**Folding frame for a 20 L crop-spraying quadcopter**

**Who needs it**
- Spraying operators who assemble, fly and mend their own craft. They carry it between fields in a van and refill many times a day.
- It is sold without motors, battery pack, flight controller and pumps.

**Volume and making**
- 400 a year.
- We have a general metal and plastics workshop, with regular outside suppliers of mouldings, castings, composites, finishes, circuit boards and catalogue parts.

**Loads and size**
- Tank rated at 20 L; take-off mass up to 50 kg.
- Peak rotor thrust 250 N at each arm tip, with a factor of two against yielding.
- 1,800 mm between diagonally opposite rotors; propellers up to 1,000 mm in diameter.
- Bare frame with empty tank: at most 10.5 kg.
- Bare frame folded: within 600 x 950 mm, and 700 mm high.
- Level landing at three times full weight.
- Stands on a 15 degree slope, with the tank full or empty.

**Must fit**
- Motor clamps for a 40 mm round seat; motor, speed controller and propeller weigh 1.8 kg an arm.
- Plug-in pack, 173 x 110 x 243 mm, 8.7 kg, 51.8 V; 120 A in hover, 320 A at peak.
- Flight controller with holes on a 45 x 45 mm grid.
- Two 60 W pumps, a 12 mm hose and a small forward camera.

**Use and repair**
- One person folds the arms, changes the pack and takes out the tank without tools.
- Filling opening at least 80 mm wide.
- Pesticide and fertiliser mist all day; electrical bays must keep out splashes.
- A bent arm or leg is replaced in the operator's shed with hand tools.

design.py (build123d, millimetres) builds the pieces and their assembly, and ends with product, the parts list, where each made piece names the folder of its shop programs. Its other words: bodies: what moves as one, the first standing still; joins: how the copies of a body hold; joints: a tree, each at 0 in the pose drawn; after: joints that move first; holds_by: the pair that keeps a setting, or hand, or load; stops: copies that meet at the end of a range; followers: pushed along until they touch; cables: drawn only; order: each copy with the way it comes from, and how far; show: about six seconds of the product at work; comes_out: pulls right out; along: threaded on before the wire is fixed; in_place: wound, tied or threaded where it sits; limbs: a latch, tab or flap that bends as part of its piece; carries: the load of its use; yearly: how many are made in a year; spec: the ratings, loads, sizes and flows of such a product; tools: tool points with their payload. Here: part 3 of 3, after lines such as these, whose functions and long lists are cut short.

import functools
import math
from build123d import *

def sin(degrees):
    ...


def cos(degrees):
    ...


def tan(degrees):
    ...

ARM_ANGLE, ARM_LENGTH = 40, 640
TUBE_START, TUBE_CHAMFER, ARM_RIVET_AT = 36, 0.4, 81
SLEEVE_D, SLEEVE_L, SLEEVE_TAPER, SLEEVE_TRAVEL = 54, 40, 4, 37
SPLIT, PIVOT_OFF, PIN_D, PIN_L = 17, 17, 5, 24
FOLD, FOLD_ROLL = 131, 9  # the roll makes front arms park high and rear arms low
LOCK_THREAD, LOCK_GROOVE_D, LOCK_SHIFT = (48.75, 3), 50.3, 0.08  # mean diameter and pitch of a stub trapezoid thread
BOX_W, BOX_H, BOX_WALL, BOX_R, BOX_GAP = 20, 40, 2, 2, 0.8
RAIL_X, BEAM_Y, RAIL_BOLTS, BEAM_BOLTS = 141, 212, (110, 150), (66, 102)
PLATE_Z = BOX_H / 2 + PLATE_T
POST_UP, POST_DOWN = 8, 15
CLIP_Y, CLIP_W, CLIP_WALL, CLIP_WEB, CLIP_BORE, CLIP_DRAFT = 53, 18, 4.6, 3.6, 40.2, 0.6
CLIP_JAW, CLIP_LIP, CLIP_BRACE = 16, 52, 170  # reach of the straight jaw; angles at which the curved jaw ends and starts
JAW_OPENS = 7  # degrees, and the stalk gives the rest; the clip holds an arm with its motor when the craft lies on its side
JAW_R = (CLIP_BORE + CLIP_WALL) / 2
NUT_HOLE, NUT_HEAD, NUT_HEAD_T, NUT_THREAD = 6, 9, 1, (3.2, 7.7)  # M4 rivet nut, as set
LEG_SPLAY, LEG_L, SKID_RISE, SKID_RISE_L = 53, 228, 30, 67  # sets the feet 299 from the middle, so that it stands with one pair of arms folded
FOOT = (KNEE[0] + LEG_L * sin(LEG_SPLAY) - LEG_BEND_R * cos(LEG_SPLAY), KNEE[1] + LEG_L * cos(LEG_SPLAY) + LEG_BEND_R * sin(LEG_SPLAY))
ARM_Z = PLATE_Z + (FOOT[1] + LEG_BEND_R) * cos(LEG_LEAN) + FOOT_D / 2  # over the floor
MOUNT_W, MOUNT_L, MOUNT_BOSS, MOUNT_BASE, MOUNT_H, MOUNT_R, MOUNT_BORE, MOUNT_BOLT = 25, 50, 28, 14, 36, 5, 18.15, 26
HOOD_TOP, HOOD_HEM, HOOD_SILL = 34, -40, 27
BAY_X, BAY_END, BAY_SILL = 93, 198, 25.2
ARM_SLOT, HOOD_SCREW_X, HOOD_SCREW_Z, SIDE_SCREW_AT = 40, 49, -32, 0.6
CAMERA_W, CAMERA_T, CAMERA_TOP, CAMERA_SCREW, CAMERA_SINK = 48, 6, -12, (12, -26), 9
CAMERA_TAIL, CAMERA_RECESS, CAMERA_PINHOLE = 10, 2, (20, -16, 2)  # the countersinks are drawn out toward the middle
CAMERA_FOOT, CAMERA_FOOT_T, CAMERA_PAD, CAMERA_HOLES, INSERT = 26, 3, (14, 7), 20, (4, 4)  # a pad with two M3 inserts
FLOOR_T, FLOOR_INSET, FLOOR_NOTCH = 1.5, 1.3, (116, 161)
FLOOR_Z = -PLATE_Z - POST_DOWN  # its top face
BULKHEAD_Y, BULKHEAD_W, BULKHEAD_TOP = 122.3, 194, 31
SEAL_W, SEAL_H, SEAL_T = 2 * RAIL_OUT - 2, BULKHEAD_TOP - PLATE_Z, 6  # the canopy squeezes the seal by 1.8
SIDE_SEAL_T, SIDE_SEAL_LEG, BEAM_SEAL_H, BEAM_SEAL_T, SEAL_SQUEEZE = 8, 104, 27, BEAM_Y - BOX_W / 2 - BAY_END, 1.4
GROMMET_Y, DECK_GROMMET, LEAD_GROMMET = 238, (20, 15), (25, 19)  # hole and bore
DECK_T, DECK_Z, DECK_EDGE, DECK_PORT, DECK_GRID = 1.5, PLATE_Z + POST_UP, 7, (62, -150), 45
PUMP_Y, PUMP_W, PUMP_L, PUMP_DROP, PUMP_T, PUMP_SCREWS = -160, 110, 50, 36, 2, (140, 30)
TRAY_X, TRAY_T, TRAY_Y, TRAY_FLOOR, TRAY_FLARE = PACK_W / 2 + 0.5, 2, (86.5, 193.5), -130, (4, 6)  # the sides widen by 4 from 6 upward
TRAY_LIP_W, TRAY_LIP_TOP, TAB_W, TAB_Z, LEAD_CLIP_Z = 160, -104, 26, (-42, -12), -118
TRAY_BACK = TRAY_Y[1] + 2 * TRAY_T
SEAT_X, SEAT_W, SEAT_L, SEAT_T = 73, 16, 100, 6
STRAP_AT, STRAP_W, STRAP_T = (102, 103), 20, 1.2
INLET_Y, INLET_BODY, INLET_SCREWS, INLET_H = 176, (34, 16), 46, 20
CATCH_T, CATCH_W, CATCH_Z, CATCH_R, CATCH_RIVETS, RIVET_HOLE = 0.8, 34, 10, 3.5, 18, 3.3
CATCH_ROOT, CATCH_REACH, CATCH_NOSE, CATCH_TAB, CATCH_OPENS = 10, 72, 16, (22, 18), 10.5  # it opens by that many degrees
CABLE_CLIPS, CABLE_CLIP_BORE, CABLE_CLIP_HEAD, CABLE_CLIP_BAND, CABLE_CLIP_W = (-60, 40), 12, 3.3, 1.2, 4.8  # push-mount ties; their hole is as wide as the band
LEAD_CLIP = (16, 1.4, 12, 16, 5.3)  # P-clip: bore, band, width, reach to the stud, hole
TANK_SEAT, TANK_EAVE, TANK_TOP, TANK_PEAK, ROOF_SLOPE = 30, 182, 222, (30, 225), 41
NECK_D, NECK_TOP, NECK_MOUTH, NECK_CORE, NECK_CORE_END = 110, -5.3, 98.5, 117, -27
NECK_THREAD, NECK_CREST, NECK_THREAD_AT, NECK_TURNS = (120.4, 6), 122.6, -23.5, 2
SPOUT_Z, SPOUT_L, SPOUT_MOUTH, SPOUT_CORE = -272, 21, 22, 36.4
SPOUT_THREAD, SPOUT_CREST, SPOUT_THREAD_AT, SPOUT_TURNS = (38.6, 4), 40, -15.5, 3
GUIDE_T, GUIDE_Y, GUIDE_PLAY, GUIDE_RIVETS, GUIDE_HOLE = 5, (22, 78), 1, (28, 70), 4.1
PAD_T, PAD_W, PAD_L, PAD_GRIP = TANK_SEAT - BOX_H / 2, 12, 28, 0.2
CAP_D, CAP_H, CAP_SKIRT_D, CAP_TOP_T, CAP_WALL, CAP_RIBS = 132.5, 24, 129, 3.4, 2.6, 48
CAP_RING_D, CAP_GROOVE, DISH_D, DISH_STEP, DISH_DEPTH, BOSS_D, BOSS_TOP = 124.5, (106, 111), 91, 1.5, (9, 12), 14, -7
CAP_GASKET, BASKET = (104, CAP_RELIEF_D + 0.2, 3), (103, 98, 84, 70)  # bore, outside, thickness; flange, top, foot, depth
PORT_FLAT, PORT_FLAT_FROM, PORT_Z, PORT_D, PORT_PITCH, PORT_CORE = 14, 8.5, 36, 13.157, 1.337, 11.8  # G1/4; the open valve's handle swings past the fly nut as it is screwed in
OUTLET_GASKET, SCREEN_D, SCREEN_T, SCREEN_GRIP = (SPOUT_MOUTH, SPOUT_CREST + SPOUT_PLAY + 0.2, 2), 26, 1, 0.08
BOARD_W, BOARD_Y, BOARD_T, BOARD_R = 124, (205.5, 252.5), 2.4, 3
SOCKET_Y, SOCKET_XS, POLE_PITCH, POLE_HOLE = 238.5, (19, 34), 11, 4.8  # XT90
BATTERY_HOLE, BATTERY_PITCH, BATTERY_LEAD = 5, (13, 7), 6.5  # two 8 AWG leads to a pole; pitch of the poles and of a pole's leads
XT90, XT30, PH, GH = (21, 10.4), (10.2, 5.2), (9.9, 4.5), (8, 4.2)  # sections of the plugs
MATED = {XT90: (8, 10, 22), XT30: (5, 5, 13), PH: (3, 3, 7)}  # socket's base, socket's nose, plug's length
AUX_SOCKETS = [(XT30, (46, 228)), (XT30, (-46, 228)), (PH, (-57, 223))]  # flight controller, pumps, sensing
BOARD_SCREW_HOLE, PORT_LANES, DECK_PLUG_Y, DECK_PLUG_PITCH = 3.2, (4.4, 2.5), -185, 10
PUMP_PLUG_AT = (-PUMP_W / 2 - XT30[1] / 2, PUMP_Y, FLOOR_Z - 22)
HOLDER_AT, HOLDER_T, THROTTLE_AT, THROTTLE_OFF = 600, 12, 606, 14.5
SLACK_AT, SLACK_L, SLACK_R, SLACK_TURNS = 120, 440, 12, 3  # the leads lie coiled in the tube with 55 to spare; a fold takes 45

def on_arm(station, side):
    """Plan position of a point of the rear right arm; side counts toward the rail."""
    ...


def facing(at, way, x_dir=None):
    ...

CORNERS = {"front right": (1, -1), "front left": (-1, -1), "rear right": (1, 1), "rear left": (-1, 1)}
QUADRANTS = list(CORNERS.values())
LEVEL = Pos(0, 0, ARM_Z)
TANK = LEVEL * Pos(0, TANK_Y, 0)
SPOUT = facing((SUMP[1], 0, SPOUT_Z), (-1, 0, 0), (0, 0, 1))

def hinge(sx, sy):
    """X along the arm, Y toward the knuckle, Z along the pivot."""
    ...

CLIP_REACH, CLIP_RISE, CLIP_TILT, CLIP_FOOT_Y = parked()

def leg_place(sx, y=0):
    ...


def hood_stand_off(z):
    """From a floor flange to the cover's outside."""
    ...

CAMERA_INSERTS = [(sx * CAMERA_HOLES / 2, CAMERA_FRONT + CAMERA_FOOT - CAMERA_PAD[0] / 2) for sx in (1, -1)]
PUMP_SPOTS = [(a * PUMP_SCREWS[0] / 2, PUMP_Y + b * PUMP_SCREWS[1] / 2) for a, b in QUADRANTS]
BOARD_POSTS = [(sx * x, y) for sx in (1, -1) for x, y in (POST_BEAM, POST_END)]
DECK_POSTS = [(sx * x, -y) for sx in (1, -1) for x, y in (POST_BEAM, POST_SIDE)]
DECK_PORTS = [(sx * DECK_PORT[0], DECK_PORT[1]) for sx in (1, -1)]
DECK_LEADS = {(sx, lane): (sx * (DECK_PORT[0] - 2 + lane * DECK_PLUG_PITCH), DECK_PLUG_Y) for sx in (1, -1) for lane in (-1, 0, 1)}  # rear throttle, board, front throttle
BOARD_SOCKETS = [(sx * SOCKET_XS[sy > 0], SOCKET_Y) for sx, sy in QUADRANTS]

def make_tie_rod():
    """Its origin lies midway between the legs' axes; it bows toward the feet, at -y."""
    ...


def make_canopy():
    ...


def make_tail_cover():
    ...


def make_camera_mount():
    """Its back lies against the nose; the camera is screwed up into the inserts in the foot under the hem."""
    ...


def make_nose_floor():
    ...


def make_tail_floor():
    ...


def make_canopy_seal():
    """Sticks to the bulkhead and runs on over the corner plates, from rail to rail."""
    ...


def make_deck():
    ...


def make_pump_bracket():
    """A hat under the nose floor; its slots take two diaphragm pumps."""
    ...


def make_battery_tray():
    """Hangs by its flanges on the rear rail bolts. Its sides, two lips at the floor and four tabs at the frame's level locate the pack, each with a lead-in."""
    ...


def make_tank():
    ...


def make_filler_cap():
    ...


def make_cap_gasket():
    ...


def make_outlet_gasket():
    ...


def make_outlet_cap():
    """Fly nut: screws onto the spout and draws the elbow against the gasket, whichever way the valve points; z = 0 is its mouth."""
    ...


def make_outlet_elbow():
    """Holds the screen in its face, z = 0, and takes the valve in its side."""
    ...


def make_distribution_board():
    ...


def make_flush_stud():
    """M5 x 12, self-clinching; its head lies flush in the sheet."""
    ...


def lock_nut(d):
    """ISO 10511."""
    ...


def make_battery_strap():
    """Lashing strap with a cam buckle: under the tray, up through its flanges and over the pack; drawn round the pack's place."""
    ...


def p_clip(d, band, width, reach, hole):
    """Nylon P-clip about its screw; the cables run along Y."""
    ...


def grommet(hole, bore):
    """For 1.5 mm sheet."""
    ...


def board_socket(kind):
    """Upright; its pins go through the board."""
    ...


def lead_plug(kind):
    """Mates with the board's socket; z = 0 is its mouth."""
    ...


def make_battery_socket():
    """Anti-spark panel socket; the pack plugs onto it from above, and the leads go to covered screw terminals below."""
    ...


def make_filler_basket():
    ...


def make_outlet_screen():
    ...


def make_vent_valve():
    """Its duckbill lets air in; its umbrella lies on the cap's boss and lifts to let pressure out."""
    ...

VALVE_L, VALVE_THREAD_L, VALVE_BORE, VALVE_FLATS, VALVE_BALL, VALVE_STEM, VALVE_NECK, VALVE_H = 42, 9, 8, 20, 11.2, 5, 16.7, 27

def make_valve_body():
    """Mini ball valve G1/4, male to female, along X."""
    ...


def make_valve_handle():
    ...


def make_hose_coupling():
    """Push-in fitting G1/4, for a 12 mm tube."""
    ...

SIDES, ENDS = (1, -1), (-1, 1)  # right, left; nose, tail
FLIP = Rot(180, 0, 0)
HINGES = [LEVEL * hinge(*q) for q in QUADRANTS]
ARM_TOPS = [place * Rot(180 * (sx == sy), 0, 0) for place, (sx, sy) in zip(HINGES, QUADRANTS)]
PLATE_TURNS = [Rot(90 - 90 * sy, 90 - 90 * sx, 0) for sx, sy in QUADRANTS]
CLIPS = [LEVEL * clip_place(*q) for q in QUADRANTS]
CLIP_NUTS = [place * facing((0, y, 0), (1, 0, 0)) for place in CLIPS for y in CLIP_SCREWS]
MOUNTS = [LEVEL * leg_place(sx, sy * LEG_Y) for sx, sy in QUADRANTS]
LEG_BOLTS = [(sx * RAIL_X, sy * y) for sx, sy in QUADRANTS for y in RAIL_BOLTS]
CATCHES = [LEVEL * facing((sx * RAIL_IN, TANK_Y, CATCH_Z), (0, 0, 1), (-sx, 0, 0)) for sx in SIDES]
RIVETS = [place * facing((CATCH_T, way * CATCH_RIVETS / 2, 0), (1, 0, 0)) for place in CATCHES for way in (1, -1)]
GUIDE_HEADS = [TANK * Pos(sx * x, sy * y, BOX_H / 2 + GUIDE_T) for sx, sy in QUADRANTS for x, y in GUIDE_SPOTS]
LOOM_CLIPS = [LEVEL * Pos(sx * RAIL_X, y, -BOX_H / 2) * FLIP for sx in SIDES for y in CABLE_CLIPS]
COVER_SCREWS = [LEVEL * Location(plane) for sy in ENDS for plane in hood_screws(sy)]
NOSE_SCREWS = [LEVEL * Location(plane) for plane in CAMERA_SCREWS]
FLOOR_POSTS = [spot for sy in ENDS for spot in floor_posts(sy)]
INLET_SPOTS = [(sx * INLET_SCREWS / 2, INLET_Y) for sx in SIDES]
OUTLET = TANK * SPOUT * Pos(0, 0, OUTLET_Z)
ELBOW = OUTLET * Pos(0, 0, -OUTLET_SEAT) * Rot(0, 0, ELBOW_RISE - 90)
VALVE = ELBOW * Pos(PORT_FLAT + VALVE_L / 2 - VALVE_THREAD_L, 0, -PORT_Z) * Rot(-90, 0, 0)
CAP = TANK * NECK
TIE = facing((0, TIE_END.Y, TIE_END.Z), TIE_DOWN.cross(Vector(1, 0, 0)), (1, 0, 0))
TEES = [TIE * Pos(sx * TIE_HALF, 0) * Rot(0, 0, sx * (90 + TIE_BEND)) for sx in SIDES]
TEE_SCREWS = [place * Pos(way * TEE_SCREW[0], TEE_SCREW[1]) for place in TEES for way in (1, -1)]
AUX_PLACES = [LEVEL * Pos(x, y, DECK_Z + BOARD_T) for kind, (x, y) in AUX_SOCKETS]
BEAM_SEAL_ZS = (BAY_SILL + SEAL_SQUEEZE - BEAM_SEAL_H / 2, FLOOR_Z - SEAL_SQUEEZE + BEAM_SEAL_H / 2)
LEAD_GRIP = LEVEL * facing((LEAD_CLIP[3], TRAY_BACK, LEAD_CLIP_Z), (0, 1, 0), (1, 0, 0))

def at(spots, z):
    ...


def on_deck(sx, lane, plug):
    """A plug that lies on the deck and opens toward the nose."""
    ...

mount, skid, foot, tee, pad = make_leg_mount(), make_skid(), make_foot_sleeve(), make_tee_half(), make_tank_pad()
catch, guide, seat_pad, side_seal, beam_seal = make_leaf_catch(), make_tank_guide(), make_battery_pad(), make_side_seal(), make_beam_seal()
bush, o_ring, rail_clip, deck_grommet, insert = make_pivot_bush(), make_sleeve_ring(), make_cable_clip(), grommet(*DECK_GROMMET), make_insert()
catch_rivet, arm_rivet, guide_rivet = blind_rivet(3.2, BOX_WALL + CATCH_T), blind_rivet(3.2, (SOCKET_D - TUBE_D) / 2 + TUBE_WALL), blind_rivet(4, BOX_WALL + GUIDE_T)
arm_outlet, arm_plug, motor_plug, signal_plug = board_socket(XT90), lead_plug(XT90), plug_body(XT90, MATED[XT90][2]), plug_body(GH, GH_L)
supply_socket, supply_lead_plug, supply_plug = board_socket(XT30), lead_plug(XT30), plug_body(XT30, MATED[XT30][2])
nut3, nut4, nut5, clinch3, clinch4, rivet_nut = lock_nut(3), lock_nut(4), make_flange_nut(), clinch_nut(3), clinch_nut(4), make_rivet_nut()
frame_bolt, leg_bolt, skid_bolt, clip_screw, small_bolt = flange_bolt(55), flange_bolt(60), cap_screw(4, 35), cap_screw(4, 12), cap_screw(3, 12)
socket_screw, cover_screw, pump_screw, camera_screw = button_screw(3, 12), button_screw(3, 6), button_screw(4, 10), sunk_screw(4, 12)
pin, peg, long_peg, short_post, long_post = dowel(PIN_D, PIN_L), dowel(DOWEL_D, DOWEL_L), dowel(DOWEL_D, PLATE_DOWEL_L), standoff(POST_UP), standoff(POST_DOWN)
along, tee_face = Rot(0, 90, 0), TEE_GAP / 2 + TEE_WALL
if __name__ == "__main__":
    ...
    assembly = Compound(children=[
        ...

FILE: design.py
        *[LEVEL * Pos(x, y, PLATE_Z + TRAY_T * (y > 0)) * leg_bolt for x, y in LEG_BOLTS],  # Leg bolt
        *[LEVEL * leg_place(sx) * skid for sx in SIDES],  # Skid
        *[place * facing((0, sx * sy * MOUNT_BOSS / 2, -MOUNT_BOLT), (0, sx * sy, 0)) * skid_bolt for place, (sx, sy) in zip(MOUNTS, QUADRANTS)],  # Skid bolt
        *[place * facing((0, -sx * sy * MOUNT_BOSS / 2, -MOUNT_BOLT), (0, -sx * sy, 0)) * nut4 for place, (sx, sy) in zip(MOUNTS, QUADRANTS)],  # Skid nut
        *[LEVEL * leg_place(sx) * facing((0, sy * FOOT[0], -FOOT[1]), (sy, 0, 0), (0, -sy * sin(SKID_RISE), -cos(SKID_RISE))) * foot for sx in SIDES for sy in ENDS],  # Foot sleeve
        TIE * make_tie_rod(),  # Tie rod-1
        *[place * turn * tee for turn in (Location(), Rot(0, 180, 0)) for place in TEES],  # Tee half
        *[place * Pos(0, 0, tee_face) * small_bolt for place in TEE_SCREWS],  # Tee screw
        *[place * Pos(0, 0, -tee_face) * FLIP * nut3 for place in TEE_SCREWS],  # Tee nut
        LEVEL * make_battery_tray(),  # Battery tray-1
        *[place * seat_pad for place in at([(sx * SEAT_X, sum(TRAY_Y) / 2) for sx in SIDES], TRAY_FLOOR)],  # Battery pad
        LEVEL * Pos(0, STRAP_AT[1], 0) * make_battery_strap(),  # Battery strap-1
        LEVEL * Pos(0, INLET_Y, TRAY_FLOOR) * make_battery_socket(),  # Battery socket-1
        *[place * socket_screw for place in at(INLET_SPOTS, TRAY_FLOOR + 3)],  # Socket screw
        *[place * FLIP * nut3 for place in at(INLET_SPOTS, TRAY_FLOOR - TRAY_T)],  # Socket nut
        *[place * catch for place in CATCHES],  # Leaf catch
        *[place * catch_rivet for place in RIVETS],  # Catch rivet
        *[TANK * Pos(0, 0, (BOX_H + GUIDE_T) / 2) * turn * guide for turn in PLATE_TURNS],  # Tank guide
        *[place * guide_rivet for place in GUIDE_HEADS],  # Guide rivet
        *[TANK * Pos(sx * RAIL_X, sy * sum(GUIDE_RIVETS) / 2, TANK_SEAT - PAD_T) * pad for sx, sy in QUADRANTS],  # Tank pad
        *[place * rail_clip for place in LOOM_CLIPS],  # Cable clip
        LEAD_GRIP * p_clip(*LEAD_CLIP),  # Lead clip-1
        LEAD_GRIP * Pos(0, 0, -TRAY_T) * make_flush_stud(),  # Lead clip stud-1
        LEAD_GRIP * Pos(0, 0, 2 * LEAD_CLIP[1] + 0.02) * lock_nut(5),  # Lead clip nut-1
        *[place * short_post for place in at(BOARD_POSTS + DECK_POSTS, PLATE_Z)],  # Deck standoff
        *[place * FLIP * long_post for place in at(FLOOR_POSTS, -PLATE_Z)],  # Floor standoff
        LEVEL * Pos(0, 0, DECK_Z) * make_distribution_board(),  # Distribution board-1
        *[place * Rot(0, 180, 0) * arm_outlet for place in at(BOARD_SOCKETS, DECK_Z)],  # Board socket
        *[place * Rot(0, 180, 0) * arm_plug for place in at(BOARD_SOCKETS, DECK_Z - MATED[XT90][0])],  # Lead plug
        *[place * supply_socket for place in AUX_PLACES[:2]],  # Supply socket
        AUX_PLACES[2] * board_socket(PH),  # Signal socket-1
        *[place * Pos(0, 0, MATED[XT30][0]) * supply_lead_plug for place in AUX_PLACES[:2]],  # Supply lead plug
        AUX_PLACES[2] * Pos(0, 0, MATED[PH][0]) * lead_plug(PH),  # Signal lead plug-1
        *[place * cover_screw for place in at(BOARD_POSTS, DECK_Z + BOARD_T) + at(DECK_POSTS, DECK_Z + DECK_T)],  # Deck screw
        LEVEL * Pos(0, 0, DECK_Z) * make_deck(),  # Deck-1
        *[place * supply_plug for place in (on_deck(1, 0, XT30), LEVEL * facing(PUMP_PLUG_AT, (0, -1, 0), (1, 0, 0)))],  # Supply plug
        on_deck(-1, 0, GH) * signal_plug,  # Signal plug-1
        *[on_deck(sx, -sy, GH) * signal_plug for sx, sy in QUADRANTS],  # Controller plug
        LEVEL * make_nose_floor(),  # Nose floor-1
        LEVEL * make_tail_floor(),  # Tail floor-1
        *[place * FLIP * cover_screw for place in at(FLOOR_POSTS, FLOOR_Z - FLOOR_T)],  # Floor screw
        *[place * Pos(0, 0, -FLOOR_T) * FLIP * clinch3 for place in COVER_SCREWS],  # Cover nut
        *[place * clinch4 for place in [p * Pos(0, 0, -FLOOR_T) * FLIP for p in NOSE_SCREWS] + at(PUMP_SPOTS, FLOOR_Z)],  # Nose nut
        *[place * deck_grommet for place in at(DECK_PORTS, DECK_Z + DECK_T)],  # Grommet
        LEVEL * Pos(0, GROMMET_Y, FLOOR_Z) * grommet(*LEAD_GROMMET),  # Lead grommet-1
        LEVEL * facing((0, -BULKHEAD_Y, BULKHEAD_TOP - SEAL_H / 2), (0, 1, 0), (1, 0, 0)) * make_canopy_seal(),  # Canopy seal-1
        *[LEVEL * Pos(0, sy * (BULKHEAD_Y + FLOOR_T + SIDE_SEAL_T / 2), 0) * Rot(0, 0, 90 - 90 * sx) * side_seal for sx, sy in QUADRANTS],  # Side seal
        *[LEVEL * facing((0, BAY_END, z), (0, 1, 0), (1, 0, 0)) * beam_seal for z in BEAM_SEAL_ZS],  # Beam seal
        LEVEL * make_canopy(),  # Canopy-1
        LEVEL * make_tail_cover(),  # Tail cover-1
        *[place * Pos(0, 0, hood_stand_off(HOOD_SCREW_Z - 2)) * cover_screw for place in COVER_SCREWS],  # Cover screw
        LEVEL * make_camera_mount(),  # Camera mount-1
        *[place * FLIP * insert for place in at(CAMERA_INSERTS, HOOD_HEM - CAMERA_PAD[1])],  # Camera insert
        *[place * Pos(0, 0, hood_stand_off(CAMERA_SCREW[1]) + CAMERA_T - CAMERA_RECESS - CAMERA_SINK / 2 + 4.48) * camera_screw for place in NOSE_SCREWS],  # Camera screw
        LEVEL * Pos(0, PUMP_Y, FLOOR_Z - FLOOR_T) * make_pump_bracket(),  # Pump bracket-1
        *[place * FLIP * pump_screw for place in at(PUMP_SPOTS, FLOOR_Z - FLOOR_T - PUMP_T)],  # Pump screw
        TANK * make_tank(),  # Tank-1
        CAP * make_filler_cap(),  # Filler cap-1
        CAP * Pos(0, 0, -CAP_TOP_T - CAP_GASKET[2]) * make_cap_gasket(),  # Cap gasket-1
        CAP * Pos(0, 0, BOSS_TOP - CAP_WALL) * make_vent_valve(),  # Vent valve-1
        CAP * Pos(0, 0, NECK_TOP) * make_filler_basket(),  # Filler basket-1
        OUTLET * make_outlet_cap(),  # Outlet cap-1
        ELBOW * make_outlet_elbow(),  # Outlet elbow-1
        ELBOW * make_outlet_gasket(),  # Outlet gasket-1
        ELBOW * Pos(0, 0, -SCREEN_T) * make_outlet_screen(),  # Outlet screen-1
        VALVE * make_valve_body(),  # Valve body-1
        VALVE * make_valve_handle(),  # Valve handle-1
        VALVE * Pos(VALVE_L / 2, 0, 0) * along * make_hose_coupling(),  # Hose coupling-1
    ])


# Harness

LOOM_X, LOOM_END, LOOM_BEND = 111, 134, 103  # it passes inboard of the leg mounts and runs under a rail between them
LOOM_Z = -BOX_H / 2 - CABLE_CLIP_HEAD - CABLE_CLIP_BAND - CABLE_CLIP_BORE / 2
LANES = {"plus": (2.6, -0.5), "minus": (-2.6, -0.5), "board": (1.7, 3.7), "throttle": (-1.7, 3.7), "pumps": (0, -3.9)}  # outward and up in the loom


def xyz(v):
    return [round(c, 4) for c in v]


def lead(d, finish, sx, corners, in_arm=()):
    """A cable along straight runs on the frame's right or left side, with its corners rounded; an arm's lead goes on from there."""
    points = [Vector(sx * x, y, z + ARM_Z) for x, y, z in corners]
    runs = [b - a for a, b in zip(points, points[1:])]
    turns = [0] + [tan(a.get_angle(b) / 2) for a, b in zip(runs, runs[1:])] + [0]
    through = [["frame", xyz(points[0]), xyz(runs[0].normalized())]]
    for k in range(1, len(runs)):
        radius = min(3.4 * d, *[runs[i].length / (turns[i] + turns[i + 1]) for i in (k - 1, k)])
        for run, way in ((runs[k - 1], -1), (runs[k], 1)):
            spot = points[k] + run.normalized() * (way * radius * turns[k])
            if (spot - Vector(through[-1][1])).length > 0.5:
                through.append(["frame", xyz(spot), xyz(run.normalized())])
    if (points[-1] - Vector(through[-1][1])).length > 0.5:
        through.append(["frame", xyz(points[-1]), xyz(runs[-1].normalized())])
    return {"d": d, "finish": finish, "through": through + list(in_arm)}


def through_arm(arm, out, off, end):
    """Through the hinge, `off` from its axis toward `out`, coiled along the tube, and into a plug at the station and offset `end`."""
    plane, body, pitch = Plane(LEVEL * hinge(*CORNERS[arm])), f"{arm} arm", SLACK_L / SLACK_TURNS
    straight = [[on, xyz(plane.origin + plane.x_dir * station + out * by), xyz(plane.x_dir)] for on, station, by in (
        ("frame", SPLIT - 20, off), (body, SPLIT + 20, off), (body, ARM_RIVET_AT, off + 3), (body, *end))]
    coil = []
    for angle in range(0, 360 * SLACK_TURNS + 1, 120):
        spoke = out.rotate(Axis((0, 0, 0), plane.x_dir), angle) * SLACK_R
        heading = plane.x_dir * pitch + plane.x_dir.cross(spoke) * math.tau
        coil.append([body, xyz(plane.origin + plane.x_dir * (SLACK_AT + pitch * angle / 360) + spoke), xyz(heading.normalized())])
    return straight[:-1] + coil + straight[-1:]


def mirrored(spot):
    return spot[0], -spot[1]


def loom(lane):
    """A lead's corners in the loom, from the tail to the nose."""
    out, up = LANES[lane]
    bend = LOOM_BEND + out * tan(22.5)
    half = [(LOOM_X + out, LOOM_END), (LOOM_X + out, bend), (RAIL_X + out, bend + LOOM_X - RAIL_X)]
    return [(x, y, LOOM_Z + up) for x, y in half + [mirrored(spot) for spot in half[::-1]]]


def arm_leads(arm):
    """Two 10 AWG leads from the board's socket, under the rear clamp, and for a front arm on along the rail."""
    # Through its hinge each arm's three leads wear one braided sleeve, which is left undrawn
    sx, sy = CORNERS[arm]
    x, top, leads = SOCKET_XS[sy > 0], DECK_Z - MATED[XT90][0] - MATED[XT90][2], []
    for way, lane, finish in ((1, "plus", "red rubber"), (-1, "minus", "black rubber")):
        off, z = LANES[lane][0], -26.9 if sy > 0 else -32
        corners = [(x, SOCKET_Y + way * POLE_PITCH / 2, top), (x, 232 + off, z), (98 + 0.4 * off, 232 + off, z), (114 + off, 216 + 0.4 * off, z)]
        if sy > 0:
            corners += [(116 + off, 177 - 0.4 * off, z), (*on_arm(-81, off), z), (*on_arm(-81, off), 4.5), (*on_arm(-45, off), 2)]
        else:
            riser = mirrored(on_arm(off - 80, 0.3 * off))
            corners += [(115.5 + off, 190, z), *loom(lane)[:-1], (LOOM_X + off, -140 - 0.3 * off, z),
                        (*riser, z), (*riser, 1.5 - 1.1 * off), (*mirrored(on_arm(-45, off)), -off)]
        out = Plane(hinge(sx, sy)).y_dir * way
        leads.append(lead(5, finish, sx, corners, through_arm(arm, out, abs(off), (HOLDER_AT - 5, POLE_PITCH / 2))))
    return leads


def in_port(lane):
    return DECK_PORT[0] + lane * PORT_LANES[0], DECK_PORT[1] - lane * PORT_LANES[1]


def up_to_deck(lane, z, plug):
    """From the height z up through the deck's port, and over to a plug."""
    (x, y), lying = DECK_LEADS[1, lane], DECK_Z + DECK_T + plug[1] / 2
    return [(*in_port(lane), z), (*in_port(lane), DECK_Z + 17), (x, y + 8, lying), (x, y, lying)]


def throttle_lead(arm):
    """From its plug on the deck to the arm's shank, a rear one by way of the loom."""
    sx, sy = CORNERS[arm]
    if sy > 0:
        *run, (x, y, z) = loom("throttle")
        corners = [(*on_arm(-45, 5), 7.5), (*on_arm(-86, 9), 6), (*on_arm(-86, 9), z), *run, (x, -142, z), *up_to_deck(-1, z, GH)]
    else:
        corners = [(*mirrored(on_arm(-45, 2)), 7.5), (*mirrored(on_arm(-90, 0)), 9), *up_to_deck(1, 9, GH)]
    up = Plane(ARM_TOPS[list(CORNERS).index(arm)]).z_dir
    return lead(3, "white rubber", sx, corners[::-1], through_arm(arm, up, 6, (THROTTLE_AT, THROTTLE_OFF)))

def off_board(k, apex, x, gap):
    """From the plug in auxiliary socket k over the board's edge, down to the floor and round the power leads, `gap` outside them."""
    kind, (socket_x, y) = AUX_SOCKETS[k]
    top, low = DECK_Z + BOARD_T + MATED[kind][0] + MATED[kind][2], FLOOR_Z + 2
    return [(abs(socket_x), y, top), (abs(socket_x), y, apex), (x, y, apex), (x, y, 34), (x, 237 + gap, 0), (x, 237 + gap, low), (100 + 0.4 * gap, 237 + gap, low), (118 + gap, 218 + 0.4 * gap, low)]


def nose_lead(sx, k, plug, apex, x):
    """From the board along a rail and up through the deck."""
    *run, (out, y, z) = loom("board")
    corners = [*off_board(k, apex, x, 5.5), (123.5, 180, FLOOR_Z + 2), (118, 160, z), *run, (out, -146, z), *up_to_deck(0, z, plug)]
    return lead(3, "black rubber", sx, corners)


def pump_lead():
    """From the board along the left rail, then under the nose floor to the pump bracket; it stays outside the nose bay."""
    x, y, z = PUMP_PLUG_AT
    corners = [*off_board(1, 61, 68, 2), (120, 190, FLOOR_Z + 2), (112, 165, FLOOR_Z + 1.7), *loom("pumps")[:-2], (LOOM_X + 2, 2 - LOOM_BEND, FLOOR_Z + 1), (96, -122, -48), (-x, y + 20, z), (-x, y, z)]
    return lead(3, "black rubber", -1, corners)


def battery_lead(sx, sy):
    """8 AWG, from the board down through the grommet and the clip on the tray, and round to the socket's underside; plus lies on the right."""
    close, grip, low = BATTERY_LEAD / 2 + 0.05, TRAY_BACK + LEAD_CLIP[1] + LEAD_CLIP[0] / 2, TRAY_FLOOR - 58
    off, pole, loop = sy * close, INLET_BODY[0] / 4, INLET_Y + 47
    on_board = (BATTERY_PITCH[0] / 2, SOCKET_Y + sy * BATTERY_PITCH[1] / 2)
    return lead(BATTERY_LEAD, "red rubber" if sx > 0 else "black rubber", sx, [
        (*on_board, DECK_Z), (*on_board, 10), (close, GROMMET_Y + off, -20), (close, GROMMET_Y + off, -52 - 0.3 * off), (close, grip + off, LEAD_CLIP_Z + 12 - 0.3 * off),
        (close, grip + off, LEAD_CLIP_Z - 14 + 0.3 * off), (pole, loop + off, low + 31 + 0.3 * off), (pole, loop + off, low - off), (pole, INLET_Y - off, low - off), (pole, INLET_Y - off, TRAY_FLOOR - 14)])


# Product

def copies(name, first, last=None):
    return [f"{name}-{k}" for k in range(first, (last or first) + 1)]


def put(names, way=(0, 0, 1), travel=30):
    return {"put": [names] if isinstance(names, str) else names, "from": xyz(way), "travel": travel}


def screw_on(name, way, travel, form, on_axis):
    return {**put(name, way, travel), "lead": form[1], "at": xyz(on_axis)}


def each(name, places, way=1, travel=30, first=1):
    """One step for each copy, along the Z axis of its place."""
    return [put(f"{name}-{k}", Plane(place).z_dir * way, travel) for k, place in enumerate(places, first)]


def made(folder, material, finish, **more):
    return {"folder": folder, "material": material, "finish": finish, **more}


def bought(name, material, finish, grams, **more):
    return {"bought": name, "material": material, "finish": finish, "grams": grams, **more}


def thread(male, d, pitch, start, end):
    return {"male": male, "d": d, "pitch": pitch, "from": xyz(start), "to": xyz(end)}


def post_threads(length):
    return [thread(True, 3, 0.5, (0, 0, -0.75), (0, 0, -6)), thread(False, 3, 0.5, (0, 0, length), (0, 0, length - 6))]


def bolt_thread(length):
    return [thread(True, 5, 0.8, (0, 0, 16 - length), (0, 0, -length))]


def arm_steps(k):
    plane, top = Plane(HINGES[k - 1]), Plane(ARM_TOPS[k - 1]).z_dir
    out, pivot = plane.x_dir, plane.z_dir
    return [
        {"group": f"sleeve {k}", "steps": [{"put": [f"Lock sleeve-{k}"]}, put(f"Sleeve O-ring-{k}", out, 10)]},
        {"group": f"plug {k}", "steps": [{"put": [f"Plug holder-{k}"]}, put([f"Motor plug-{k}", f"Throttle plug-{k}"], out)]},
        {"group": f"arm {k}", "steps": [
            {"put": [f"Arm socket-{k}"]}, put(f"Pivot bush-{2 * k - 1}", pivot), put(f"Pivot bush-{2 * k}", -pivot), put(f"Hinge root-{k}", -out), put(f"Pivot pin-{k}", pivot, 45),
            screw_on(f"@sleeve {k}", out, 100, LOCK_THREAD, plane.origin), put(f"Arm tube-{k}", out, 60), put(f"Arm rivet-{k}", top, 15), put(f"@plug {k}", out, 60)]}]


def corner_steps(k):
    return [put(f"Arm clamp-{k}", travel=50), put([f"Clamp dowel-{k}", f"Plate dowel-{k}"], travel=50), put(f"@arm {k}", travel=60), put(f"Arm clamp-{k + 4}"),
            put(f"Plate dowel-{k + 4}", travel=50), put(f"Corner plate-{k + 4}"), put(copies("Frame bolt", 6 * k - 5, 6 * k), travel=60), put(copies("Frame nut", 6 * k - 5, 6 * k), BELOW)]


def rail_steps(name, sx, k):
    """Rail k takes the rivet nuts of its two clips, a tank catch and two tank guides."""
    nuts, guide_rivets = (copies(piece, 2 * k - 1, 2 * k) + copies(piece, 2 * k + 3, 2 * k + 4) for piece in ("Rivet nut", "Guide rivet"))
    return {"group": name, "steps": [{"put": [f"{name}-1"]}, put(nuts, (sx, 0, 0)), put(f"Leaf catch-{k}", (-sx, 0, 0)), put(copies("Catch rivet", 2 * k - 1, 2 * k), (-sx, 0, 0)),
                                     put([f"Tank guide-{k}", f"Tank guide-{k + 2}"]), put(guide_rivets)]}


ALLOY, SHEET = "aluminium 6061-T6", "aluminium 5052-H32"
BLACK, WHITE, STAINLESS = "black anodised", "#eceff7 plastic", "stainless steel"
ARMS, BELOW = list(enumerate(CORNERS, 1)), (0, 0, -1)
LOCK_TURN, CAP_TURN, LIFT = 360 * SLEEVE_TRAVEL / LOCK_THREAD[1], 360 * CAP_H / NECK_THREAD[1], 420
CAP_AXIS = Plane(CAP).z_dir
JAW_AT = (CLIP_REACH + JAW_R * cos(CLIP_BRACE - 10), CLIP_RISE + JAW_R * sin(CLIP_BRACE - 10), 0)
RAILS, CATCH_NAMES = ("Side rail right-1", "Side rail left-1"), ("right catch", "left catch")

product = {
    "name": "Folding frame for a 20 L crop-spraying quadcopter, 1800 mm",
    "yearly": 400,
    "pieces": {
        "Corner plate": made("corner_plate", ALLOY, BLACK),
        "Side rail right": made("side_rail_right", ALLOY, BLACK),
        "Side rail left": made("side_rail_left", ALLOY, BLACK),
        "Crossbeam": made("crossbeam", ALLOY, BLACK),
        "Crush spacer": made("crush_spacer", ALLOY, "aluminium"),
        "Arm clamp": made("arm_clamp", ALLOY, BLACK),
        "Hinge root": made("hinge_root", ALLOY, BLACK),
        "Arm socket": made("arm_socket", ALLOY, BLACK),
        "Lock sleeve": made("lock_sleeve", ALLOY, BLACK),
        "Arm tube": made("arm_tube", ALLOY, BLACK),
        "Plug holder": made("plug_holder", "foam", "black foam"),
        "Arm clip": made("arm_clip", "PA6-GF30", "black plastic"),
        "Leg mount": made("leg_mount", ALLOY, BLACK),
        "Skid": made("skid", ALLOY, BLACK),
        "Tie rod": made("tie_rod", ALLOY, BLACK),
        "Tee half": made("tee_half", "PA6-GF30", "black plastic"),
        "Battery tray": made("battery_tray", SHEET, BLACK),
        "Battery pad": made("battery_pad", "rubber EPDM", "black rubber"),
        "Leaf catch": made("leaf_catch", "stainless spring steel 301", STAINLESS, flexible=True),
        "Tank guide": made("tank_guide", "acetal (POM)", "black plastic"),
        "Tank pad": made("tank_pad", "rubber EPDM", "black rubber"),
        "Distribution board": made("distribution_board", "FR4", "green"),
        "Deck": made("deck", ALLOY, BLACK),
        "Nose floor": made("nose_floor", SHEET, BLACK),
        "Tail floor": made("tail_floor", SHEET, BLACK),
        "Canopy seal": made("canopy_seal", "foam", "black foam"),
        "Side seal": made("side_seal", "foam", "black foam"),
        "Beam seal": made("beam_seal", "foam", "black foam"),
        "Canopy": made("canopy", "ASA", WHITE),
        "Tail cover": made("tail_cover", "ASA", WHITE),
        "Camera mount": made("camera_mount", "PA12", "black plastic"),
        "Pump bracket": made("pump_bracket", SHEET, BLACK),
        "Tank": made("tank", "HDPE", "#e4e9ee plastic"),
        "Filler cap": made("filler_cap", "PP", "black plastic"),
        "Cap gasket": made("cap_gasket", "foam", "black foam"),
        "Outlet cap": made("outlet_cap", "acetal (POM)", "black plastic"),
        "Outlet elbow": made("outlet_elbow", "acetal (POM)", "black plastic"),
        "Outlet gasket": made("outlet_gasket", "rubber EPDM", "black rubber"),
        # Frame and leg bolts are tightened to 8 N m. Screws without a lock nut get medium thread locker.
        "Frame bolt": bought("hex flange bolt M5 x 55, class 10.9, zinc flake, DIN 6921", "steel, class 10.9", "zinc steel", 10.5, threads=bolt_thread(55)),
        "Leg bolt": bought("hex flange bolt M5 x 60, class 10.9, zinc flake, DIN 6921", "steel, class 10.9", "zinc steel", 11.3, threads=bolt_thread(60)),
        **{name: {"bought": size, "finish": "zinc steel"} for name, size in {"Cover nut": "CLINCH M3", "Nose nut": "CLINCH M4", "Lead clip stud": "STUD M5x12"}.items()},
        **{name: {"bought": size, "finish": STAINLESS} for name, size in {
            "Skid bolt": "ISO4762 M4x35", "Tee screw": "ISO4762 M3x12", "Socket screw": "ISO7380 M3x12", "Clip screw": "ISO4762 M4x12",
            "Cover screw": "ISO7380 M3x6", "Deck screw": "ISO7380 M3x6", "Floor screw": "ISO7380 M3x6", "Pump screw": "ISO7380 M4x10",
            "Camera screw": "ISO10642 M4x12", "Clamp dowel": "ISO2338 4x6", "Plate dowel": "ISO2338 4x45", "Lead clip nut": "ISO7040 M5",
            "Skid nut": "ISO10511 M4", "Tee nut": "ISO10511 M3", "Socket nut": "ISO10511 M3"}.items()},
        "Camera insert": {"bought": "INSERT M3x4", "finish": "brass"},
        "Frame nut": bought("flange lock nut M5, nylon insert, class 10, DIN 6926", "steel, class 10", "zinc steel", 2.2, threads=[thread(False, 5, 0.8, (0, 0, 0), (0, 0, 5.6))]),
        "Pivot pin": bought("hardened dowel pin 5 m6 x 24, stainless C1, ISO 8734", "stainless steel 420, hardened", STAINLESS, 3.7),
        "Sleeve O-ring": {"bought": "ORING 44x1.5", "material": "rubber NBR"},
        "Pivot bush": bought("flanged plain bush 5 x 7 x 5, flange 10, bronze-backed PTFE composite, 250 MPa at rest, 140 MPa turning", "bronze", "bronze", 1.1),
        "Rivet nut": bought("blind rivet nut M4, flat head, sheet 0.5-3, steel", "zinc steel", "zinc steel", 1.38, set=True,
                            threads=[thread(False, 4, 0.7, (0, 0, -NUT_THREAD[0]), (0, 0, -NUT_THREAD[1]))]),
        "Catch rivet": bought("blind rivet 3.2 x 6, dome, stainless A2, grip 1.5 to 3.5", "stainless steel 304", STAINLESS, 0.7, set=True),
        "Arm rivet": bought("blind rivet 3.2 x 8, dome, stainless A2, grip 3 to 5", "stainless steel 304", STAINLESS, 0.8, set=True),
        "Guide rivet": bought("blind rivet 4 x 12, dome, aluminium, grip 6.5 to 8.5", "aluminium", "aluminium", 0.8, set=True),
        "Deck standoff": bought("male-female hexagon standoff M3 x 8 + 6, 5.5 across flats, brass, nickel plated", "brass", "nickel", 1.78, threads=post_threads(POST_UP)),
        "Floor standoff": bought("male-female hexagon standoff M3 x 15 + 6, 5.5 across flats, brass, nickel plated", "brass", "nickel", 3.34, threads=post_threads(POST_DOWN)),
        "Cable clip": bought("push-mount cable tie 4.8 x 200, nylon, 220 N, for a 4.8 mm hole", "pa6", "black plastic", 0.7, flexible=True),
        "Lead clip": bought("nylon P-clip 16 mm, 12 wide, M5, black", "pa6", "black plastic", 1.64, flexible=True),
        "Battery strap": bought("lashing strap 20 x 1000 with a cam buckle, 1500 N", "polyester webbing", "black fabric", 42, flexible=True),
        "Grommet": bought("rubber grommet for a 20 mm hole, 20 x 15, 1.5 mm panel", "rubber", "black rubber", 1.9, flexible=True),
        "Lead grommet": bought("rubber grommet for a 25 mm hole, 25 x 19, 1.5 mm panel", "rubber", "black rubber", 2.8, flexible=True),
        "Foot sleeve": bought("foam rubber grip hose 17 x 28 x 150", "foam", "black foam", 16),
        "Motor plug": bought("XT90 plug, female, 90 A", "PA6", "yellow plastic", 7),
        "Board socket": bought("XT90 board socket, female, upright, 90 A", "PA6", "yellow plastic", 7),
        "Lead plug": bought("XT90 plug, male, 90 A", "PA6", "yellow plastic", 7),
        "Supply socket": bought("XT30 board socket, female, upright, 15 A", "PA6", "yellow plastic", 1),
        "Supply lead plug": bought("XT30 plug, male, 15 A", "PA6", "yellow plastic", 1),
        "Signal socket": bought("JST PH header, upright, 4 pins", "PA6", "white plastic", 0.3),
        "Signal lead plug": bought("JST PH plug, 4 pins", "PA6", "white plastic", 0.3),
        "Supply plug": bought("XT30 plug, female, 15 A", "PA6", "yellow plastic", 1),
        **{name: bought("JST GH plug, 4 pins", "PA6", "white plastic", 0.3) for name in ("Signal plug", "Controller plug", "Throttle plug")},
        "Battery socket": bought("anti-spark battery panel socket, 2 poles, 80 V 200 A, 400 A peak", "PA6", "black plastic", 38),
        "Filler basket": bought("sprayer tank strainer basket 98 x 70", "PP", "white plastic", 24),
        "Outlet screen": bought("stainless strainer disc 26 x 1", "stainless steel 316", STAINLESS, 2),
        "Vent valve": bought("snap-in duckbill and umbrella valve 11 mm, for a 4 mm hole, relieves at 10 mbar", "silicone", "black rubber", 0.4),
        # The G1/4 threads of valve and hose coupling are sealed with PTFE tape, which is left undrawn
        "Valve body": bought("mini ball valve G1/4, male to female, T handle, 15 bar", "brass", "nickel", 62, threads=[
            thread(male, PORT_D, PORT_PITCH, (way * VALVE_L / 2, 0, 0), (way * (VALVE_L / 2 - VALVE_THREAD_L), 0, 0)) for male, way in ((True, -1), (False, 1))]),
        "Valve handle": bought("mini ball valve G1/4, male to female, T handle, 15 bar", "aluminium", "red", 7),
        "Hose coupling": bought("push-in fitting G1/4, 12 mm tube, straight, 10 bar", "brass", "nickel", 40.6, threads=[thread(True, PORT_D, PORT_PITCH, (0, 0, 0), (0, 0, -7))]),
    },
    "bodies": {
        "frame": ["Corner plate-1"],
        **{f"{arm} arm": [f"{name}-{k}" for name in ("Arm socket", "Arm tube", "Arm rivet", "Plug holder", "Motor plug", "Throttle plug")] + copies("Pivot bush", 2 * k - 1, 2 * k) for k, arm in ARMS},
        **{f"{arm} sleeve": [f"Lock sleeve-{k}", f"Sleeve O-ring-{k}"] for k, arm in ARMS},
        "tank": ["Tank-1", "Filler basket-1", "Outlet cap-1", "Outlet elbow-1", "Outlet gasket-1", "Outlet screen-1", "Valve body-1", "Hose coupling-1"],
        "cap": ["Filler cap-1", "Cap gasket-1", "Vent valve-1"],
        "valve handle": ["Valve handle-1"],
    },
    "joins": [
        *[[f"{a}-{k}", f"{b}-{k}", how] for k, arm in ARMS for a, b, how in (
            ("Pivot pin", "Hinge root", "press"), ("Arm tube", "Arm socket", "glue"), ("Plug holder", "Arm tube", "press"), ("Motor plug", "Plug holder", "press"),
            ("Throttle plug", "Plug holder", "press"), ("Clamp dowel", "Arm clamp", "press"))],
        *[[f"Plate dowel-{k}", f"Arm clamp-{k}", "press"] for k in range(1, 9)],
        *[[f"Lead plug-{k}", f"Board socket-{k}", "press"] for k, arm in ARMS],
        *[[f"Supply lead plug-{k}", f"Supply socket-{k}", "press"] for k in (1, 2)], ["Signal lead plug-1", "Signal socket-1", "press"],
        *[[f"Pivot bush-{k}", f"Arm socket-{(k + 1) // 2}", "press"] for k in range(1, 9)],
        *[[f"Rivet nut-{k}", RAILS[(k - 1) // 2 % 2], "stake"] for k in range(1, 9)],
        *[[f"Tank pad-{k}", f"Tank guide-{k}", "press"] for k in range(1, 5)], *[[pad, "Battery tray-1", "glue"] for pad in copies("Battery pad", 1, 2)],
        *[[f"Cable clip-{k}", RAILS[(k - 1) // 2], "snap"] for k in range(1, 5)],
        ["Battery strap-1", "Battery tray-1", "tie"], ["Lead clip stud-1", "Battery tray-1", "press"],
        *[[insert, "Camera mount-1", "press"] for insert in copies("Camera insert", 1, 2)],
        *[[f"Foot sleeve-{k}", f"Skid-{(k + 1) // 2}", "press"] for k in range(1, 5)],
        *[[f"Cover nut-{k}", "Nose floor-1" if k < 5 else "Tail floor-1", "press"] for k in range(1, 9)],
        *[[nut, "Nose floor-1", "press"] for nut in copies("Nose nut", 1, 6)],
        *[[name, "Distribution board-1", "solder"] for name in copies("Board socket", 1, 4) + copies("Supply socket", 1, 2) + ["Signal socket-1"]],
        # Battery pads, seals and the plugs on deck and pump bracket stick by adhesive tape.
        *[[plug, "Deck-1", "glue"] for plug in ["Supply plug-1", "Signal plug-1"] + copies("Controller plug", 1, 4)], ["Supply plug-2", "Pump bracket-1", "glue"],
        ["Canopy seal-1", "Nose floor-1", "glue"], *[[seal, "Crossbeam-2", "glue"] for seal in copies("Beam seal", 1, 2)],
        *[[f"Side seal-{k}", RAILS[(k - 1) % 2], "glue"] for k in range(1, 5)],
        ["Lead grommet-1", "Tail floor-1", "snap"], ["Grommet-1", "Deck-1", "snap"], ["Grommet-2", "Deck-1", "snap"],
        ["Outlet screen-1", "Outlet elbow-1", "press"], ["Vent valve-1", "Filler cap-1", "snap"], ["Filler basket-1", "Tank-1", "rests"],
        ["Cap gasket-1", "Filler cap-1", "press"],
    ],
    # The kit has no powered axis: every joint is worked by hand.
    "joints": [
        # A spread arm is held by the sleeve, which draws socket and root together; a folded one is held by its clip.
        *[{"name": f"{arm} fold", "type": "hinge", "on": "frame", "moves": f"{arm} arm", "at": xyz((place * Pos(SPLIT, PIVOT_OFF)).position), "axis": xyz(Plane(place).z_dir),
           "range": [0, FOLD], "after": {f"{arm} lock": LOCK_TURN}, "holds_by": [f"Lock sleeve-{k}", f"Arm socket-{k}"]} for (k, arm), place in zip(ARMS, HINGES)],
        *[{"name": f"{arm} lock", "type": "screw", "on": f"{arm} arm", "moves": f"{arm} sleeve", "at": xyz(place.position), "axis": xyz(Plane(place).x_dir),
           "pitch": LOCK_THREAD[1], "range": [0, LOCK_TURN], "comes_out": True} for (k, arm), place in zip(ARMS, HINGES)],
        {"name": "tank lift", "type": "slide", "on": "frame", "moves": "tank", "at": xyz(TANK.position), "axis": [0, 0, 1], "range": [0, LIFT], "comes_out": True,
         "after": {name: CATCH_OPENS for name in CATCH_NAMES}, "holds_by": "hand"},  # lifted by its handle; its weight seats it
        {"name": "cap", "type": "screw", "on": "tank", "moves": "cap", "at": xyz(CAP.position), "axis": xyz(CAP_AXIS), "pitch": NECK_THREAD[1], "range": [0, CAP_TURN], "comes_out": True},
        {"name": "outlet valve", "type": "hinge", "on": "tank", "moves": "valve handle", "at": xyz(VALVE.position), "axis": xyz(-Plane(VALVE).z_dir), "range": [0, 90]},
    ],
    "limbs": [
        *[{"name": f"{arm} jaw", "of": f"Arm clip-{k}", "box": [[CLIP_REACH - CLIP_BORE, JAW_AT[1], -CLIP_W], [CLIP_REACH + CLIP_BORE, CLIP_RISE + CLIP_BORE, CLIP_W]],
           "at": xyz((place * Pos(JAW_AT)).position), "axis": xyz(Plane(place).z_dir), "range": [0, JAW_OPENS]} for (k, arm), place in zip(ARMS, CLIPS)],
        *[{"name": name, "of": f"Leaf catch-{k}", "box": [[-CATCH_W, -CATCH_W, -2 * CATCH_REACH], [CATCH_W, CATCH_W, -CATCH_ROOT]],
           "at": xyz((place * Pos(CATCH_T / 2, 0, -CATCH_ROOT)).position), "axis": xyz(Plane(place).y_dir), "range": [0, CATCH_OPENS]} for (k, name), place in zip(enumerate(CATCH_NAMES, 1), CATCHES)],
    ],
    "followers": [{"joint": f"{arm} jaw", "between": [f"{arm} jaw", f"Arm tube-{(k + 1) % 4 + 1}"], "toward": -1} for k, arm in ARMS],
    "stops": [
        *[{"joint": f"{arm} fold", "at": 0, "between": [f"Arm socket-{k}", f"Hinge root-{k}"]} for k, arm in ARMS],
        *[{"joint": f"{arm} fold", "at": FOLD, "between": [f"Arm tube-{k}", f"Arm clip-{(k + 1) % 4 + 1}"]} for k, arm in ARMS],
        *[{"joint": f"{arm} lock", "at": 0, "between": [f"Lock sleeve-{k}", f"Arm socket-{k}"]} for k, arm in ARMS],
        {"joint": "tank lift", "at": 0, "between": ["Tank-1", "Tank pad-1"]},
    ],
    # Main rail: the buyer's 14-cell pack, 51.8 V (58.8 V full), 120 A in hover and 320 A peak, through the battery socket and two 8 AWG leads a pole to the distribution board.
    # The pack's own management board protects the cells; as is usual on such craft, no fuse may cut the motors in flight.
    # Each motor and its speed controller, added by the buyer: 51.8 V, 30 A in hover and 80 A peak, from an XT90 socket by two 10 AWG leads to the motor plug in the arm's end.
    # Each speed controller's command (PWM or CAN, with its ground): by a four-core lead from a controller plug on the deck to the throttle plug in the arm's end.
    # Flight controller's rail: 51.8 V, 1 A, through its own 3.15 A fuse on the board and a 2 x 22 AWG lead to the XT30 plug on the deck; nothing else hangs on it.
    # Pump rail: 51.8 V, 3 A for two 60 W pumps, through a 5 A fuse on the board and a 2 x 22 AWG lead to the XT30 plug on the pump bracket.
    # Pack voltage, divided by 21, and the board's temperature: by a four-core lead to the signal plug on the deck. The craft is stopped by radio and by pulling the pack.
    "cables": [*[cable for arm in CORNERS for cable in (*arm_leads(arm), throttle_lead(arm))], nose_lead(1, 0, XT30, 61, 68), nose_lead(-1, 2, GH, 53.5, 75.5), pump_lead(),
               *[battery_lead(sx, sy) for sx, sy in QUADRANTS]],
    "order": [
        {"put": copies("Corner plate", 1, 4)},
        rail_steps("Side rail right", 1, 1), rail_steps("Side rail left", -1, 2),
        put("@Side rail right", travel=110), put("@Side rail left", travel=110), put(copies("Crossbeam", 1, 2)), put(copies("Crush spacer", 1, 16), travel=50),
        *[step for k, arm in ARMS for step in arm_steps(k) + corner_steps(k)],
        put(copies("Side seal", 1, 2), (0, 1, 0)), put(copies("Side seal", 3, 4), (0, -1, 0)), put("Beam seal-2", (0, -1, 0)),
        {"group": "tray", "steps": [{"put": ["Battery tray-1"]}, put("Lead clip stud-1", (0, -1, 0), 15), put(copies("Battery pad", 1, 2)), put("Battery socket-1"),
                                    put(copies("Socket screw", 1, 2)), put(copies("Socket nut", 1, 2), BELOW)]},
        {"put": ["@tray"], "path": [[0, 0, 20], [0, -12, 0], [0, 0, 170]]}, put(copies("Leg mount", 1, 4), BELOW), put(copies("Leg bolt", 1, 8), travel=70), put("Beam seal-1"),
        put("Lead clip-1", (0, 1, 0)), put("Lead clip nut-1", (0, 1, 0)),
        *[put(f"Arm clip-{k}", (sx, 0, 0)) for k, (sx, sy) in enumerate(QUADRANTS, 1)], *each("Clip screw", CLIP_NUTS, travel=70),
        put(copies("Tank pad", 1, 4)), put(copies("Deck standoff", 1, 8)), put(copies("Floor standoff", 1, 8), BELOW),
        {"group": "board", "steps": [{"put": ["Distribution board-1"]}, put(copies("Board socket", 1, 4), BELOW), put(copies("Supply socket", 1, 2) + ["Signal socket-1"])]},
        {"group": "deck", "steps": [{"put": ["Deck-1"]}, put(copies("Grommet", 1, 2))]},
        put("@board", travel=40), put("@deck"), put(copies("Deck screw", 1, 8)), put(copies("Lead plug", 1, 4), BELOW, 50),
        put(copies("Supply lead plug", 1, 2) + ["Signal lead plug-1", "Supply plug-1", "Signal plug-1"] + copies("Controller plug", 1, 4)),
        put(copies("Cable clip", 1, 4), BELOW),
        {"group": "nose floor", "steps": [{"put": ["Nose floor-1"]}, *each("Cover nut", COVER_SCREWS[:4], -1, 10), *each("Nose nut", NOSE_SCREWS, -1, 10),
                                          put(copies("Nose nut", 3, 6))]},
        {"group": "tail floor", "steps": [{"put": ["Tail floor-1"]}, *each("Cover nut", COVER_SCREWS[4:], -1, 10, 5), put("Lead grommet-1")]},
        put("@nose floor", BELOW, 120), {"put": ["@tail floor"], "path": [[0, 0, -9], [0, 150, 0]]}, put(copies("Floor screw", 1, 8), BELOW), put("Canopy seal-1"),
        put("Pump bracket-1", BELOW), put(copies("Pump screw", 1, 4), BELOW), put("Supply plug-2", (-1, 0, 0)),
        *[{"group": f"skid {k}", "steps": [{"put": [f"Skid-{k}"]}, {"put": copies("Foot sleeve", 2 * k - 1, 2 * k), "along": f"Skid-{k}"}]} for k in (1, 2)],
        *[put(f"@skid {k}", -Plane(leg_place(sx)).z_dir, 50) for k, sx in enumerate(SIDES, 1)],
        *[put(f"{name}-{k}", (0, way * sy, 0), 40) for name, way in (("Skid bolt", 1), ("Skid nut", -1)) for k, (sx, sy) in enumerate(QUADRANTS, 1)],
        put(copies("Tee half", 3, 4), -Plane(TIE).z_dir), put("Tie rod-1", Plane(TIE).z_dir), put(copies("Tee half", 1, 2), Plane(TIE).z_dir),
        put(copies("Tee screw", 1, 4), Plane(TIE).z_dir), put(copies("Tee nut", 1, 4), -Plane(TIE).z_dir),
        put("Canopy-1", travel=100), put("Tail cover-1", travel=100), *each("Cover screw", COVER_SCREWS, travel=15),
        {"group": "camera mount", "steps": [{"put": ["Camera mount-1"]}, put(copies("Camera insert", 1, 2), BELOW, 10)]},
        put("@camera mount", (0, -1, 0)), put(copies("Camera screw", 1, 2), (0, -1, 0)), {"put": ["Battery strap-1"], "in_place": "threaded"},
        {"group": "outlet", "steps": [{"put": ["Outlet cap-1"]}, put("Outlet elbow-1", (-1, 0, 0), 60), put("Outlet screen-1", (-1, 0, 0)), put("Outlet gasket-1", (-1, 0, 0))]},
        {"group": "cap", "steps": [{"put": ["Filler cap-1"]}, put("Vent valve-1", CAP_AXIS), put("Cap gasket-1", -CAP_AXIS)]},
        {"group": "tank", "steps": [{"put": ["Tank-1"]}, screw_on("@outlet", (1, 0, 0), 30, SPOUT_THREAD, OUTLET.position), put(["Valve body-1", "Valve handle-1"], Plane(VALVE).x_dir),
                                    put("Hose coupling-1", Plane(VALVE).x_dir), put("Filler basket-1", CAP_AXIS, 80), screw_on("@cap", CAP_AXIS, 30, NECK_THREAD, CAP.position)]},
        put("@tank", travel=LIFT),
    ],
    "show": [
        {"move": {f"{arm} lock": LOCK_TURN for arm in CORNERS}, "seconds": 1},
        {"move": {f"{arm} fold": FOLD for arm in CORNERS}, "seconds": 1.5},
        {"move": {"outlet valve": 90, **{name: CATCH_OPENS for name in CATCH_NAMES}}, "seconds": 0.4},
        {"move": {"tank lift": 300, "cap": CAP_TURN}, "seconds": 1},
        {"move": {"tank lift": 0, "cap": 0}, "seconds": 1},
        {"move": {"outlet valve": 0, **{name: 0 for name in CATCH_NAMES}}, "seconds": 0.4},
        {"move": {f"{arm} fold": 0 for arm in CORNERS}, "seconds": 1.5},
        {"move": {f"{arm} lock": 0 for arm in CORNERS}, "seconds": 1},
    ],
    "tools": [{"on": "Tank-1", "at": xyz(TANK.position), "payload_kg": 20}],
    "carries": [{"on": ["Tank-1"], "newtons": 200}, {"on": ["Battery tray-1"], "newtons": 85}],
    "spec": {
        "grams": 8560,
        "volts": 51.8,
        "loads": [{"on": "Arm tube-1", "newtons": 250, "way": [0, 0, 1], "at": xyz((HINGES[0] * Pos(ARM_LENGTH, 0, 0)).position)}],  # a rotor's peak thrust
        "flows": [{"of": "water", "bar": 0.05, "in": xyz((TANK * SPOUT * Pos(0, 0, -SPOUT_L / 2)).position), "out": xyz((VALVE * Pos(VALVE_L / 2 + 25, 0, 0)).position),
                   "open": {"outlet valve": 0}, "shut": {"outlet valve": 90}, "bore": 3}],  # the screen's openings; valve and hose coupling are 8 clear
    },
}
